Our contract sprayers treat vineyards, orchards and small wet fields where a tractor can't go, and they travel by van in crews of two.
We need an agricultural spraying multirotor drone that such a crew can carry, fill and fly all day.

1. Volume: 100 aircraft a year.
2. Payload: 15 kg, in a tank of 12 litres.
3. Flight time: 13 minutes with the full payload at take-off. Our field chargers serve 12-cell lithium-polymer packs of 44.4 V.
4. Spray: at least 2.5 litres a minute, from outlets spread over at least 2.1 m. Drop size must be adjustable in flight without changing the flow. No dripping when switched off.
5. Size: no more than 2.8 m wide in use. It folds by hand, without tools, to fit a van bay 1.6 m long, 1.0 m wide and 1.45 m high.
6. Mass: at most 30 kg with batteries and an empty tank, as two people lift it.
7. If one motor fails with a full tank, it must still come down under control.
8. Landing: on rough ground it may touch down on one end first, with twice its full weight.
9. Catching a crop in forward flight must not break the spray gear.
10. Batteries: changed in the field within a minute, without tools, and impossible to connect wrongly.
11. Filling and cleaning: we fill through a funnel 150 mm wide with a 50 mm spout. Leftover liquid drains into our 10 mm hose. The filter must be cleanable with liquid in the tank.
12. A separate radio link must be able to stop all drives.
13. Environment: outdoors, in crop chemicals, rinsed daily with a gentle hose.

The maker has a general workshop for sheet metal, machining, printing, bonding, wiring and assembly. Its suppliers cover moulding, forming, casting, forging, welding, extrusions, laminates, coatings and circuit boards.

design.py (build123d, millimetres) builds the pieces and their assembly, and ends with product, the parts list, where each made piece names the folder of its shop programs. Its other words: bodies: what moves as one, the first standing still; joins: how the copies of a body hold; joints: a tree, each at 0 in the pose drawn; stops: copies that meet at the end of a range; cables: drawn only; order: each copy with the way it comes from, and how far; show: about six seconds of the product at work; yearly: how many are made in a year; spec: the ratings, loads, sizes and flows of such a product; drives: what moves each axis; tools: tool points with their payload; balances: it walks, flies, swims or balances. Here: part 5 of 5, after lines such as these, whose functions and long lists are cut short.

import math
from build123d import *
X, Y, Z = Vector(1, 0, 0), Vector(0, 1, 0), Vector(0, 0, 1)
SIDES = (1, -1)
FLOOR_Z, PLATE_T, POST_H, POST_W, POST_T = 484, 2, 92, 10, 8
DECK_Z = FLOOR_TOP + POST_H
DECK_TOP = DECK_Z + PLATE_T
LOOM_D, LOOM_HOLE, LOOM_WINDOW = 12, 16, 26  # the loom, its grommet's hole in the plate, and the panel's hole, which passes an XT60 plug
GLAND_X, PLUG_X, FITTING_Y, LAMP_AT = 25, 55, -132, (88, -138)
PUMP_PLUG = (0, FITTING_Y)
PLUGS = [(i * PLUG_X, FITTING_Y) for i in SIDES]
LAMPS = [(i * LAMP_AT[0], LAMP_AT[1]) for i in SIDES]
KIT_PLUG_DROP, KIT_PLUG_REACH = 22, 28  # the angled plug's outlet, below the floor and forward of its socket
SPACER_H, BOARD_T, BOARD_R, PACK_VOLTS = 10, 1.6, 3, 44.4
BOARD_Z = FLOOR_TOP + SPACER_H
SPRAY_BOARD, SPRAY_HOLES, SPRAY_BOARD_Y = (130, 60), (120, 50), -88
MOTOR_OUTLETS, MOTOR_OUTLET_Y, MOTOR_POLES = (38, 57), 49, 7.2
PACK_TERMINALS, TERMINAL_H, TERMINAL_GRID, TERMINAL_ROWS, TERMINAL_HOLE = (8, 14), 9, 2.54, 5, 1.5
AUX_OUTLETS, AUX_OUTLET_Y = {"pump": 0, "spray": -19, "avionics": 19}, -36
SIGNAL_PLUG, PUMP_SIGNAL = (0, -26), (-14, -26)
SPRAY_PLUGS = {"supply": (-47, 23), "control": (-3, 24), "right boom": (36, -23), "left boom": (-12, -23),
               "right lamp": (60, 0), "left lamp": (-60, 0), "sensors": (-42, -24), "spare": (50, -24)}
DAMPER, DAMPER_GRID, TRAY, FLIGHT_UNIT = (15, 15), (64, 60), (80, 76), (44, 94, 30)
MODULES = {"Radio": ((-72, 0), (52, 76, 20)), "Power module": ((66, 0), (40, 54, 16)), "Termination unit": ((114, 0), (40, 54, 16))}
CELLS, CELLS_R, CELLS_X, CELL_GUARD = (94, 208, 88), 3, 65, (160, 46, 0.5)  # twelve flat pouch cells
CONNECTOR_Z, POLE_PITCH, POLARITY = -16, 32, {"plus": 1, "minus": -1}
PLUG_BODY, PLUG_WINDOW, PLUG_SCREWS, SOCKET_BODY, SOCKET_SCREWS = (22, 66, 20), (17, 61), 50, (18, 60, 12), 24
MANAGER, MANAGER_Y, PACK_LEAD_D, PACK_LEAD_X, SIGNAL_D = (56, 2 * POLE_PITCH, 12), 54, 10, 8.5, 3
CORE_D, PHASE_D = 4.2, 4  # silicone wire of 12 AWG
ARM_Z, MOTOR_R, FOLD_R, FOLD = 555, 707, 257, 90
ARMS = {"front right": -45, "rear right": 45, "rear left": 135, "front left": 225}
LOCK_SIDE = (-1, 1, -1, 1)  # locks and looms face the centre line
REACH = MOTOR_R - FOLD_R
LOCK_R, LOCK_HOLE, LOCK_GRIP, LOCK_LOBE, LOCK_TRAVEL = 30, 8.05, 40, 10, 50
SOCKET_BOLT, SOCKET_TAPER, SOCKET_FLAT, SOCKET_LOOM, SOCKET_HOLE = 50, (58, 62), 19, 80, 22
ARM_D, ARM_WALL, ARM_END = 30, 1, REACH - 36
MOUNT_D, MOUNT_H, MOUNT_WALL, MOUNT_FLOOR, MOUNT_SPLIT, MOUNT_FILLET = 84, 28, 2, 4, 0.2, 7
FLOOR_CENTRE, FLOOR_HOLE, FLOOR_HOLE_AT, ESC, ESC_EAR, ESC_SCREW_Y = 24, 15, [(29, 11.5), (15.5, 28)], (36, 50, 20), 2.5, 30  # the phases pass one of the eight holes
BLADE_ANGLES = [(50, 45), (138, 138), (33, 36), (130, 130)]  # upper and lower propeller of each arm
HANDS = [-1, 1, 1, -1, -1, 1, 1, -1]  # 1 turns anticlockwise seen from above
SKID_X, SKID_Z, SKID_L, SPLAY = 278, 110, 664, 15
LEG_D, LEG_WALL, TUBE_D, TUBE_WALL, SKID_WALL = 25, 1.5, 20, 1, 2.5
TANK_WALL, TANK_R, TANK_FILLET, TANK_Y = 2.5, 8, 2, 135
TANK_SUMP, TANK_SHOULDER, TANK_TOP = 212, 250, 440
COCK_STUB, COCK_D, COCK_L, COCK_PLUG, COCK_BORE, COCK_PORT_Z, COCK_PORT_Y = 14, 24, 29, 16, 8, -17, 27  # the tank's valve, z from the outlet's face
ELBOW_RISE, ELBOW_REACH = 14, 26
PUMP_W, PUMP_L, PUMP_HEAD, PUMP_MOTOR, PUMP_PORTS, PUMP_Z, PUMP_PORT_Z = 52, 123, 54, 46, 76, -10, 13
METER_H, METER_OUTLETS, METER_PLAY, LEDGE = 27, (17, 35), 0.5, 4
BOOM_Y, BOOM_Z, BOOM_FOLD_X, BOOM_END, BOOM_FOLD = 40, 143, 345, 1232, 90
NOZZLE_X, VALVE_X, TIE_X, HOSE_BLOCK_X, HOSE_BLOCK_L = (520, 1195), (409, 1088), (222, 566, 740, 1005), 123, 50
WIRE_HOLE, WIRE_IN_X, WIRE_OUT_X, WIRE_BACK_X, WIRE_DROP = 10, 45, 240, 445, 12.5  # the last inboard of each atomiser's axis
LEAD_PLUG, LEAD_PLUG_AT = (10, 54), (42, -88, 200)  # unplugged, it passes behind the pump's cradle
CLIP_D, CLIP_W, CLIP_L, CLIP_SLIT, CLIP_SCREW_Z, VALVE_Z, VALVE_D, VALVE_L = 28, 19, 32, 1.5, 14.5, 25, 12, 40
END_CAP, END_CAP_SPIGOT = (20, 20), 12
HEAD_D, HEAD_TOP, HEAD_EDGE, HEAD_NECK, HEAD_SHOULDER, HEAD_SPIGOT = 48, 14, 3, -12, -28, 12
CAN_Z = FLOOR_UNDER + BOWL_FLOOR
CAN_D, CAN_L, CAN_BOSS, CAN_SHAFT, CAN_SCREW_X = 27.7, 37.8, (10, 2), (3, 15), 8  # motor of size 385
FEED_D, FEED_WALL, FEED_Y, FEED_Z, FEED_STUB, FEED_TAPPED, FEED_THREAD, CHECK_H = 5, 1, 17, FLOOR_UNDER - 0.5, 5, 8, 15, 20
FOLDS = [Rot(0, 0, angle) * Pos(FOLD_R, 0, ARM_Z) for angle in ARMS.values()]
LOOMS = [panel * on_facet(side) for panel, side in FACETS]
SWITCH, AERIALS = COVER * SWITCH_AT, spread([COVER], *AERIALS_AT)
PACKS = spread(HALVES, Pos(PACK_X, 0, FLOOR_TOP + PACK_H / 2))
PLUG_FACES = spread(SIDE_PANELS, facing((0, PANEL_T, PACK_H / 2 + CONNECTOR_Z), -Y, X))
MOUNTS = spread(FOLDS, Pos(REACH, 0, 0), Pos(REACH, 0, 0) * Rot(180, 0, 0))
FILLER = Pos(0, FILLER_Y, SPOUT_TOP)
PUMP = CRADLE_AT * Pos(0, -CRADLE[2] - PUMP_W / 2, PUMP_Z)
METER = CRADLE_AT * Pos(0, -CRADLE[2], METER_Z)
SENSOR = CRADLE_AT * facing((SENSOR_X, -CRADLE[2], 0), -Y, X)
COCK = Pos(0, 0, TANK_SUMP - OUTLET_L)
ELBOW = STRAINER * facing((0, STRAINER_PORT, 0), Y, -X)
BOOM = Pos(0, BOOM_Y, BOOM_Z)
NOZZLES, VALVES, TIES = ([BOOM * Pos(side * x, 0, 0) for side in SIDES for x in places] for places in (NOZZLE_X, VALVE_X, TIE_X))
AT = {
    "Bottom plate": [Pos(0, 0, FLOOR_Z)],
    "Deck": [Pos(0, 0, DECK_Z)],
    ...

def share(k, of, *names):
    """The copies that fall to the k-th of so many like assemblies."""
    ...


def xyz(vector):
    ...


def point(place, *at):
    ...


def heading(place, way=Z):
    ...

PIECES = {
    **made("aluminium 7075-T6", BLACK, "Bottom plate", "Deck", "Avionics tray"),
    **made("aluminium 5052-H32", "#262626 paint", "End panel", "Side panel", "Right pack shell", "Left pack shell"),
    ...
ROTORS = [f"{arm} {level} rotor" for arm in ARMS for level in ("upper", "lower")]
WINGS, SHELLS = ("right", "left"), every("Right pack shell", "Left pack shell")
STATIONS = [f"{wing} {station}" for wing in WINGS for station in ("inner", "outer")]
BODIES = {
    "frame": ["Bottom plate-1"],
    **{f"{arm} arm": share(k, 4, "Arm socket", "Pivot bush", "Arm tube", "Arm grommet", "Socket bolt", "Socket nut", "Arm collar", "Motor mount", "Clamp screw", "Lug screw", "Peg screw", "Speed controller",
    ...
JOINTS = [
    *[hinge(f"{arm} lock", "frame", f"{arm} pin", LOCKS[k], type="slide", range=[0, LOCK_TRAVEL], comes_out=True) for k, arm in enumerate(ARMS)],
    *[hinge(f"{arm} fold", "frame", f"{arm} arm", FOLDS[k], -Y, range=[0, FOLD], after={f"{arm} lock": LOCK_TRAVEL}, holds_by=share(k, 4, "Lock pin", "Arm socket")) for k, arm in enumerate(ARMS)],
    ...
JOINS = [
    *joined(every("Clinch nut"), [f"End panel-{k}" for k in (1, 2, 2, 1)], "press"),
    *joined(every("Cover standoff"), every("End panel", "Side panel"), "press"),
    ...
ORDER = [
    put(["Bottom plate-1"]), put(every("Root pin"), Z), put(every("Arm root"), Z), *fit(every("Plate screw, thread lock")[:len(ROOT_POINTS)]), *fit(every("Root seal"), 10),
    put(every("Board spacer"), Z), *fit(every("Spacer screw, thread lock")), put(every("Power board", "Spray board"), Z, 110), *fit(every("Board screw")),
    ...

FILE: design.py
def lead(d, finish, *stops):
    """A cable or hose through stops (body, point) or (body, point, direction); with no direction it runs from the stop before to the next."""
    points = [Vector(stop[1]) for stop in stops]
    ways = [Vector(stop[2]) if len(stop) > 2 else (points[k + 1] - points[k]).normalized() + (points[k] - points[k - 1]).normalized() for k, stop in enumerate(stops)]
    return {"d": d, "finish": finish, "through": [[stop[0], xyz(at), xyz(way.normalized())] for stop, at, way in zip(stops, points, ways)]}


def on(body, place, at, way=None):
    return (body, point(place, *at), *([heading(place, Vector(way))] if way is not None else []))


def fixed(d, finish, *stops):
    return lead(d, finish, *(("frame", *stop) if not isinstance(stop[0], (int, float)) else ("frame", stop) for stop in stops))


def arch(start, end):
    """The stops of a lead that rises from start and comes down on end in a half circle."""
    start, end = Vector(start), Vector(end)
    level = max(start.Z, end.Z)
    across = Vector(end.X - start.X, end.Y - start.Y, 0)
    return [("frame", start, Z), ("frame", Vector(start.X, start.Y, level + across.length / 2) + across / 2, across), ("frame", end, -Z)]


def socket_of(name, across, end):
    """The socket at one corner of a module on the deck."""
    size = MODULES[name][1] if name in MODULES else FLIGHT_UNIT
    return point(AT[name][0], across * size[0] / 4, end * (size[1] / 2 - 2.5), size[2] / 2)


def output(side, row):
    """One of the three sockets on a side of the flight controller."""
    return point(AT["Flight controller"][0], side * (FLIGHT_UNIT[0] / 2 - 2.5), row * FLIGHT_UNIT[1] / 4, FLIGHT_UNIT[2] / 2)


BOARD_TOP = BOARD_Z + BOARD_T
OUTLET = {name: (x, AUX_OUTLET_Y, BOARD_TOP) for name, x in AUX_OUTLETS.items()}
SPRAY = {name: (x, y + SPRAY_BOARD_Y, BOARD_TOP) for name, (x, y) in SPRAY_PLUGS.items()}
RUBBER, RED, PALE = "black rubber", "red rubber", "#e6e4d8 plastic"
SENSOR_PLUG = AT["Spray kit plug"][1]


def arm_cables(k):
    """An arm's loom, from the body under the lock, round the fold and through the tube; the tails at both its ends; and the phases of its two motors."""
    arm, side, fold, loom = f"{list(ARMS)[k]} arm", LOCK_SIDE[k], FOLDS[k], LOOMS[k]
    i, j = (math.copysign(1, v) for v in tuple(loom.position)[:2])
    inner, outer, entry = -30, ARM_END - 20, MOUNT_H - MOUNT_FLOOR - ESC[2] + 4
    cables = [lead(LOOM_D, RUBBER, on("frame", loom, (0, 0, inner), Z), on("frame", loom, (0, 0, 0), Z), on("frame", fold, (-LOCK_R, side * 62, -28), (1, side * 0.3, -0.15)),
                   on(arm, fold, (SOCKET_LOOM, side * 16, 0), (0.45, -side * 0.9, 0.05)), on(arm, fold, (SOCKET_LOOM + 38, -side * 6, 0), X), on(arm, fold, (outer, 0, 0), X)),
              lead(SIGNAL_D, RUBBER, on("frame", loom, (0, 4, inner), -Z), ("frame", (i * 54, j * 66, DECK_Z), (0, -j * 0.5, 1)), ("frame", (i * 42, j * 40, 609)), ("frame", output(i, j), -X * i))]
    for n, lift in enumerate(SIDES):
        mount = MOUNTS[2 * k + n]
        for pole, finish in zip(SIDES, (RED, RUBBER)):
            cables += [lead(CORE_D, finish, ("frame", (i * MOTOR_OUTLETS[n] + pole * MOTOR_POLES / 2, j * MOTOR_OUTLET_Y, BOARD_TOP), Z),
                            ("frame", (i * (MOTOR_OUTLETS[n] + 10) + pole * CORE_D / 2, j * (MOTOR_OUTLET_Y + 22), BOARD_TOP + 38 + lift * 2)), on("frame", loom, (pole * CORE_D / 2, lift * CORE_D / 2, inner), Z)),
                       lead(CORE_D, finish, on(arm, mount, (outer - REACH, pole * CORE_D / 2, CORE_D / 2), X), on(arm, mount, (-ESC[0] / 2, pole * 6, entry), X))]
        cables += [lead(2, RUBBER, on(arm, mount, (outer - REACH, 0, 5), X), on(arm, mount, (-ESC[0] / 2, 0, entry + 2), X)),
                   *[lead(PHASE_D, RUBBER, on(arm, mount, (ESC[0] / 2, y, 11), X), *(on(arm, mount, (FLOOR_HOLE_AT[0][0] + 1, y, z), Z) for z in (MOUNT_H - MOUNT_FLOOR, MOUNT_H)))
                     for y in (FLOOR_HOLE_AT[0][1] + phase * PHASE_D for phase in (-1, 0, 1))]]
    return cables


def boom_lines(k):
    """Hoses and atomiser leads of one side; places count from the middle of the boom's axis."""
    side, wing, (inner, outer), top = SIDES[k], f"{WINGS[k]} boom", NOZZLE_X, TUBE_D / 2 + 3.2
    mouth, motor, feed = HOSE_BLOCK_X + HOSE_BLOCK_L / 2 + 20, CAN_Z + CAN_L, HEAD_TOP + CHECK_H
    gland, plug = (side * GLAND_X, FITTING_Y), AT["Boom lead plug"][k]

    def at(body, x, y, z, way=None):
        return on(body, BOOM, (side * x, y, z), None if way is None else (side * Vector(way).X, Vector(way).Y, Vector(way).Z))

    def to_wing(aside):
        """Each atomiser has a lead of its own; the two run side by side from the plug, through the boom's centre and round the fold."""
        return [on("frame", plug, (0, aside, LEAD_PLUG[1]), Z), at("frame", 28, aside - 20, 42 + aside), at("frame", WIRE_IN_X, aside, 9, (0.45, 0, -0.9)), at("frame", WIRE_IN_X + 28, aside, 0, X),
                at("frame", WIRE_OUT_X - 28, 0, aside, X), at("frame", WIRE_OUT_X, 9, aside, (0.45, 0.9, 0)), at("frame", SKID_X, 32, aside - 3), at("frame", 330, 34 + aside, aside - 14),
                at(wing, WIRE_BACK_X - 32, 6 + aside, -28), at(wing, WIRE_BACK_X, aside, -9, (0.45, 0, 0.9)), at(wing, WIRE_BACK_X + 28, aside, 4, X)]

    return [
        lead(8, RUBBER, on("frame", METER, (side * METER_OUTLETS[0], -METER_OUTLETS[1], -18), -Z), at("frame", 28, -208, 72), at("frame", 54, -160, 36), at("frame", 66, -70, 4),
             at("frame", HOSE_BLOCK_X - HOSE_BLOCK_L / 2 - 4, -VALVE_Z, 0, X)),
        lead(6, PALE, at("frame", mouth, -VALVE_Z, 6, X), at("frame", TIE_X[0], 0, top, X), at("frame", SKID_X, 3, 29), at("frame", 325, 5, 34), at(wing, VALVE_X[0] - VALVE_L / 2, 0, VALVE_Z, X)),
        lead(6, PALE, at("frame", mouth, -VALVE_Z, -6, X), at("frame", 212, -22, 16), at("frame", 255, -9, 44), at("frame", 320, -8, 56), at(wing, 420, -17, 48), at(wing, inner, -8, 22),
             *(at(wing, x, 0, top, X) for x in TIE_X[1:]), at(wing, VALVE_X[1] - VALVE_L / 2, 0, VALVE_Z, X)),
        *[lead(6, PALE, at(wing, valve + VALVE_L / 2, 0, VALVE_Z, X), at(wing, nozzle - 24, FEED_Y - 2, feed + 26, X), at(wing, nozzle, FEED_Y, feed, -Z)) for valve, nozzle in zip(VALVE_X, NOZZLE_X)],
        lead(4, RUBBER, *arch(SPRAY[wing], (*gland, BOARD_TOP)), ("frame", (*gland, FLOOR_Z - 22), -Z),
             ("frame", (side * GLAND_X, -TANK_Y - 6, TANK_TOP - 8), -Z), ("frame", (side * GLAND_X, -TANK_Y - 6, TANK_SHOULDER), -Z), on("frame", plug, (0, 0, 0), Z)),
        lead(3, RUBBER, *to_wing(-1.6), at(wing, inner - WIRE_DROP - 15, 0, 2, X), at(wing, inner - WIRE_DROP, 0, -9, -Z), at(wing, inner - 10, 0, motor, -Z)),
        lead(3, RUBBER, *to_wing(1.6), at(wing, inner, 5, 3, X), at(wing, outer - WIRE_DROP - 12, 0, 3, X), at(wing, outer - WIRE_DROP, 0, -9, -Z), at(wing, outer - 10, 0, motor, -Z)),
        lead(3, RUBBER, *arch((*LAMPS[k], FLOOR_Z + 10), SPRAY[f"{WINGS[k]} lamp"])),
        lead(3, RUBBER, *arch((*PLUGS[k], FLOOR_Z + 10), SPRAY[("spare", "sensors")[k]])),
    ]


def pack_cables(k):
    """In pack and body alike the plus pole is the upper one."""
    side, body, pack, plug, cells, back = SIDES[k], f"{WINGS[k]} pack", PACKS[k], PLUG_FACES[k], (CELLS_X - CELLS[0] / 2 + 0.5, CELLS[1] / 2), -PLUG_BODY[2]
    near, far = (MANAGER_Y + end * MANAGER[0] / 2 for end in (-1, 1))
    cables = [lead(5, RUBBER, on(body, pack, (cells[0], cells[1] - 4, CONNECTOR_Z), (-0.7, -0.7, 0)), on(body, pack, (PACK_LEAD_X, far, CONNECTOR_Z), -Y)),
              lead(SIGNAL_D, RUBBER, *(on(body, pack, (PACK_LEAD_X + 2, y, CONNECTOR_Z), -Y) for y in (near, SOCKET_BODY[0] / 2))),
              lead(SIGNAL_D, RUBBER, on("frame", plug, (0, 0, back), -Z), *(("frame", *stop) for stop in SIGNAL_WAYS[k]), ("frame", socket_of("Termination unit", side, 1), -Y))]
    for pole, finish in zip(POLARITY.values(), (RED, RUBBER)):
        z = CONNECTOR_Z + pole * POLE_PITCH / 2
        cables += [lead(PACK_LEAD_D, finish, on(body, pack, (*cells, z), (-0.74, -0.67, 0)), on(body, pack, (PACK_LEAD_X, far, z), -Y)),
                   lead(PACK_LEAD_D, finish, *(on(body, pack, (PACK_LEAD_X, y, z), -Y) for y in (near, SOCKET_BODY[0] / 2))),
                   lead(PACK_LEAD_D, finish, on("frame", plug, (0, pole * POLE_PITCH / 2, back), -Z), ("frame", (side * 60, pole * PACK_TERMINALS[1], BOARD_TOP + 24 + 9 * pole)),
                        ("frame", (side * PACK_TERMINALS[0], pole * PACK_TERMINALS[1], BOARD_TOP + TERMINAL_H), (-side, 0, -0.3)))]
    return cables


SIGNAL_WAYS = [[((114, 12, 524), Y), ((120, 46, 548),), ((124, 64, DECK_Z), Z), ((124, 50, 594), -Y)],
               [((-60, 0, 556),), ((60, 50, 562),), ((102, 68, DECK_Z + 2), (0.4, 0, 1)), ((104, 52, 595), -Y)]]

# Rails. 44.4 V, 110 A in hover and 335 A at the motors' peak: both packs in parallel, each through its manager's switch, a 200 A connector and leads of 25 mm2 to the power board.
#   Eight XT60 branches, each fused 60 A for a peak of 42 A: two cores of 12 AWG to a speed controller and three on to its motor, which has no brake or encoder.
#     An arm's loom holds four such cores and two screened pairs, so that each controller has a signal of its own from the flight controller.
#     It is threaded outward, and ends at the controllers in bullet contacts of 4, which pass the grommets; with its plate unscrewed it also comes out with the XT60 plugs on.
#   Fused 4 A: the pump; two thin cores in its cable bring its speed signal from the socket beside that outlet. The cable parts at the black plug under the floor, which fits no other socket.
#   Fused 3 A: the spray board. Fused 3 A: the power module.
# 24 V, 5 A from the spray board: each atomiser has a driver and two cores of its own. It takes 0.45 A running, and its driver holds it to 0.7 A, which warms a stalled motor with 7 W.
#   The flight controller sets each side's disc speed by pulse width. A driver at its limit pulls that side's stall line low; after a second of that the controller stops pump and discs, and tells the pilot.
# 12 V, 0.5 A from a converter of its own there: the two lamps, and 5 V for flow meter and level sensor.
# 5 V, 5 A twice from the power module: flight controller, radio and satellite antenna with its compass; the termination unit on the second regulator.
# Stopping: a pack is dead unless its manager finds the enable loop closed, which runs through the connector's signal poles, the arming switch and the termination unit's relay.
#   Either cuts the power to all drives. The other two signal poles take the cells' voltages and temperature over CAN to the flight controller.
CABLES = [
    *[cable for k in range(4) for cable in arm_cables(k)],
    *pack_cables(0), *pack_cables(1), *boom_lines(0), *boom_lines(1),
    fixed(4, RUBBER, (OUTLET["spray"], Z), ((-33, -50.5, BOARD_TOP + 26), (-1, -1, 0)), (SPRAY["supply"], -Z)),
    fixed(6, RUBBER, (OUTLET["pump"], Z), ((0, -77, BOARD_TOP + 42), -Y), ((*PUMP_PLUG, FLOOR_Z + 10), -Z)),
    fixed(6, RUBBER, (point(AT["Pump plug"][0], KIT_PLUG_REACH, 0, KIT_PLUG_DROP), -Y), (point(PUMP, 0, -10, PUMP_L), -Z)),
    fixed(4, RED, (OUTLET["avionics"], Z), (26, -50, 548), ((50, -72, DECK_Z - 2), Z), (socket_of("Power module", -1, -1), Y)),
    fixed(3, RED, (socket_of("Power module", -1, 1), Y), ((40, 66, 604), -X), (socket_of("Flight controller", 1, 1), -Y)),
    fixed(3, RED, (socket_of("Power module", 1, -1), -Y), ((90, -46, 589), X), (socket_of("Termination unit", -1, -1), Y)),
    fixed(3, RUBBER, (socket_of("Flight controller", -1, -1), -Y), ((-6, -78, DECK_TOP), -Z), (SPRAY["control"], -Z)),
    fixed(3, RUBBER, (socket_of("Flight controller", -1, 1), Y), ((-35, 68, 602), -X), (socket_of("Radio", 1, 1), -Y)),
    fixed(3, RUBBER, (socket_of("Flight controller", 1, -1), -Y), ((66, -84, 606), X), (socket_of("Termination unit", 1, -1), Y)),
    fixed(3, RUBBER, (output(-1, 0), -X), ((-43, 0, 600), -Z), ((-30, -2, 587), X), ((-10, -14, DECK_Z - 6), -Z), ((*SIGNAL_PLUG, BOARD_TOP), -Z)),
    # The cover's four leads lie in service loops, so that it is held well clear of the panels while they are plugged in or out
    fixed(3, RUBBER, (socket_of("Radio", -1, -1), -Y), ((-80, -66, 614), Z), ((-76, -35, 640), Y), ((-100, 0, 644), -X), ((-124, -35, 650), -Y), (-110, -96, 672),
          (point(AERIALS[0], 0, 0, -8), heading(AERIALS[0]))),
    fixed(3, RUBBER, (point(AT["Termination unit"][0], 10, 20, MODULES["Termination unit"][1][2]), Z), ((124, -10, 630), -Y), ((96, -45, 640), -X), ((68, -10, 650), Y), (94, 80, 672),
          (point(AERIALS[1], 0, 0, -8), heading(AERIALS[1]))),
    fixed(3, RUBBER, (point(AT["Termination unit"][0], -10, 20, MODULES["Termination unit"][1][2]), Z), (70, 35, 630), ((-40, 58, 645), -X), ((-70, 84, 652), Y), ((-35, 110, 668), X),
          (point(SWITCH, 0, 0, -16), Y)),
    fixed(4, RUBBER, (point(AT["Flight controller"][0], 0, -36, FLIGHT_UNIT[2]), Z), ((0, -5, 660), Y), ((-32, 35, 666), -X), ((-64, -10, 672), -Y), ((-34, -70, 684), X),
          (point(AT["Satellite antenna"][0], 0, 0, -12), Z), (point(AT["Satellite antenna"][0], 0, 0, 0), Z)),
    fixed(4, RUBBER, (point(SENSOR_PLUG, KIT_PLUG_REACH, 1.5, KIT_PLUG_DROP), -Y), ((-64, -178, 440), -Z), (-36, -168, 385), (-45, -163, 352), (point(SENSOR, 1, 7, 4.5), (-0.4, 0, -1))),
    fixed(3, RUBBER, (point(SENSOR_PLUG, KIT_PLUG_REACH, -2, KIT_PLUG_DROP), -Y), ((-50, -173, 447), -Z), (-40, -152, 412), ((-33, -TANK_Y - 6, 375), -Z), ((-33, -TANK_Y - 6, 266), -Z),
          ((-24, -153, 250), (0.6, -0.8, 0)), (point(METER, -15, -14, 0), Z)),
    lead(10, PALE, on("frame", ELBOW, (ELBOW_REACH, 0, ELBOW_RISE), X), ("frame", (-66, 78, 184), -Y), ("frame", (-66, -70, 206)), ("frame", (-70, -165, 250)), on("frame", PUMP, (-74, 0, -22)), on("frame", PUMP, (-PUMP_PORTS / 2, 0, PUMP_PORT_Z), X)),
    lead(8, PALE, on("frame", PUMP, (PUMP_PORTS / 2, 0, PUMP_PORT_Z), X), on("frame", PUMP, (70, 0, PUMP_PORT_Z - 32), -Z), on("frame", METER, (34, -18, -50), -X), on("frame", METER, (0, -18, -18), Z)),
]

# Each blade is turned aslant of its arm before folding, so that it passes its neighbours
PARKED = {rotor: HANDS[k] * (list(ARMS.values())[k // 2] + 45 - BLADE_ANGLES[k // 2][k % 2]) % 180 for k, rotor in enumerate(ROTORS)}
RUNNING = [*ROTORS, "pump", *(f"{station} atomiser" for station in STATIONS)]

product = {
    "name": "Coaxial eight-rotor agricultural spraying drone",
    "yearly": 100,
    "pieces": PIECES,
    "bodies": BODIES,
    "joins": JOINS,
    "joints": JOINTS,
    # The folded arm's stop lies under a degree past the lock's hole; range and stop are given at the hole
    "stops": [{"joint": f"{arm} fold", "at": at, "between": share(k, 4, "Arm socket", stop)} for k, arm in enumerate(ARMS) for at, stop in ((0, "Stop screw"), (FOLD, "Arm root"))]
             + [{"joint": f"{wing} pack slide", "at": 0, "between": [f"Pack runner-{k + 1}", "Bottom plate-1"]} for k, wing in enumerate(WINGS)]
             + [{"joint": f"{wing} boom fold", "at": at, "between": share(k, 2, "Boom knuckle")} for k, wing in enumerate(WINGS) for at in (0, BOOM_FOLD)],
    "drives": [*[{"joint": rotor, "by": share(k, 8, "Motor stator", "Motor magnet ring"), "rated": 2.4, "peak": 4, "speed": 3800 * 6} for k, rotor in enumerate(ROTORS)],
               *[{"joint": f"{station} atomiser", "by": share(k, 4, "Atomiser motor", "Atomiser armature"), "rated": 0.008, "peak": 0.014, "speed": 8500 * 6} for k, station in enumerate(STATIONS)],
               {"joint": "pump", "by": ["Pump housing-1", "Pump rotor-1"], "rated": 0.15, "peak": 0.3, "speed": 3000 * 6}],
    "tools": [{"on": "Tank-1", "at": [0, 0, (TANK_SHOULDER + TANK_TOP) / 2], "payload_kg": 15}],
    "balances": True,  # it flies
    "cables": CABLES,
    "order": ORDER,
    "show": [{"move": {**{f"{arm} lock": LOCK_TRAVEL for arm in ARMS}, **PARKED}, "seconds": 0.4},
             {"move": {**{f"{arm} fold": FOLD for arm in ARMS}, **{f"{wing} boom fold": BOOM_FOLD for wing in WINGS}}, "seconds": 1},
             {"move": {**{f"{arm} fold": 0 for arm in ARMS}, **{f"{wing} boom fold": 0 for wing in WINGS}}, "seconds": 1},
             {"move": {f"{arm} lock": 0 for arm in ARMS}, "seconds": 0.3},
             {"move": {joint: 2880 for joint in RUNNING}, "seconds": 3.6, "steady": True}],
    "spec": {"grams": 22000,
             "size": [2 * (BOOM_END + END_CAP[1]), None, 750], "volts": PACK_VOLTS, "watts": 5000, "run_hours": 0.22, "use": "aircraft, outdoor", "rpm": 2800,
             "flows": [{"of": "water", "bar": 0.05, "in": point(FILLER, 0, 0, 10), "out": point(ELBOW, ELBOW_REACH - 4, 0, ELBOW_RISE), "open": {"tank valve": 0}, "shut": {"tank valve": 90}, "bore": 4},
                       {"of": "water", "bar": 0.05, "in": point(FILLER, 0, 0, 10), "out": point(COCK, 0, -COCK_D / 2 + 1, COCK_PORT_Z), "open": {"tank valve": 180}, "shut": {"tank valve": 0}, "bore": 4},
                       {"of": "water", "bar": 3.5, "in": point(VALVES[0], -16, 0, VALVE_Z), "out": point(VALVES[0], 16, 0, VALVE_Z), "open": {"right inner valve": 0}, "shut": {"right inner valve": 90}, "bore": 2.5}]},
}
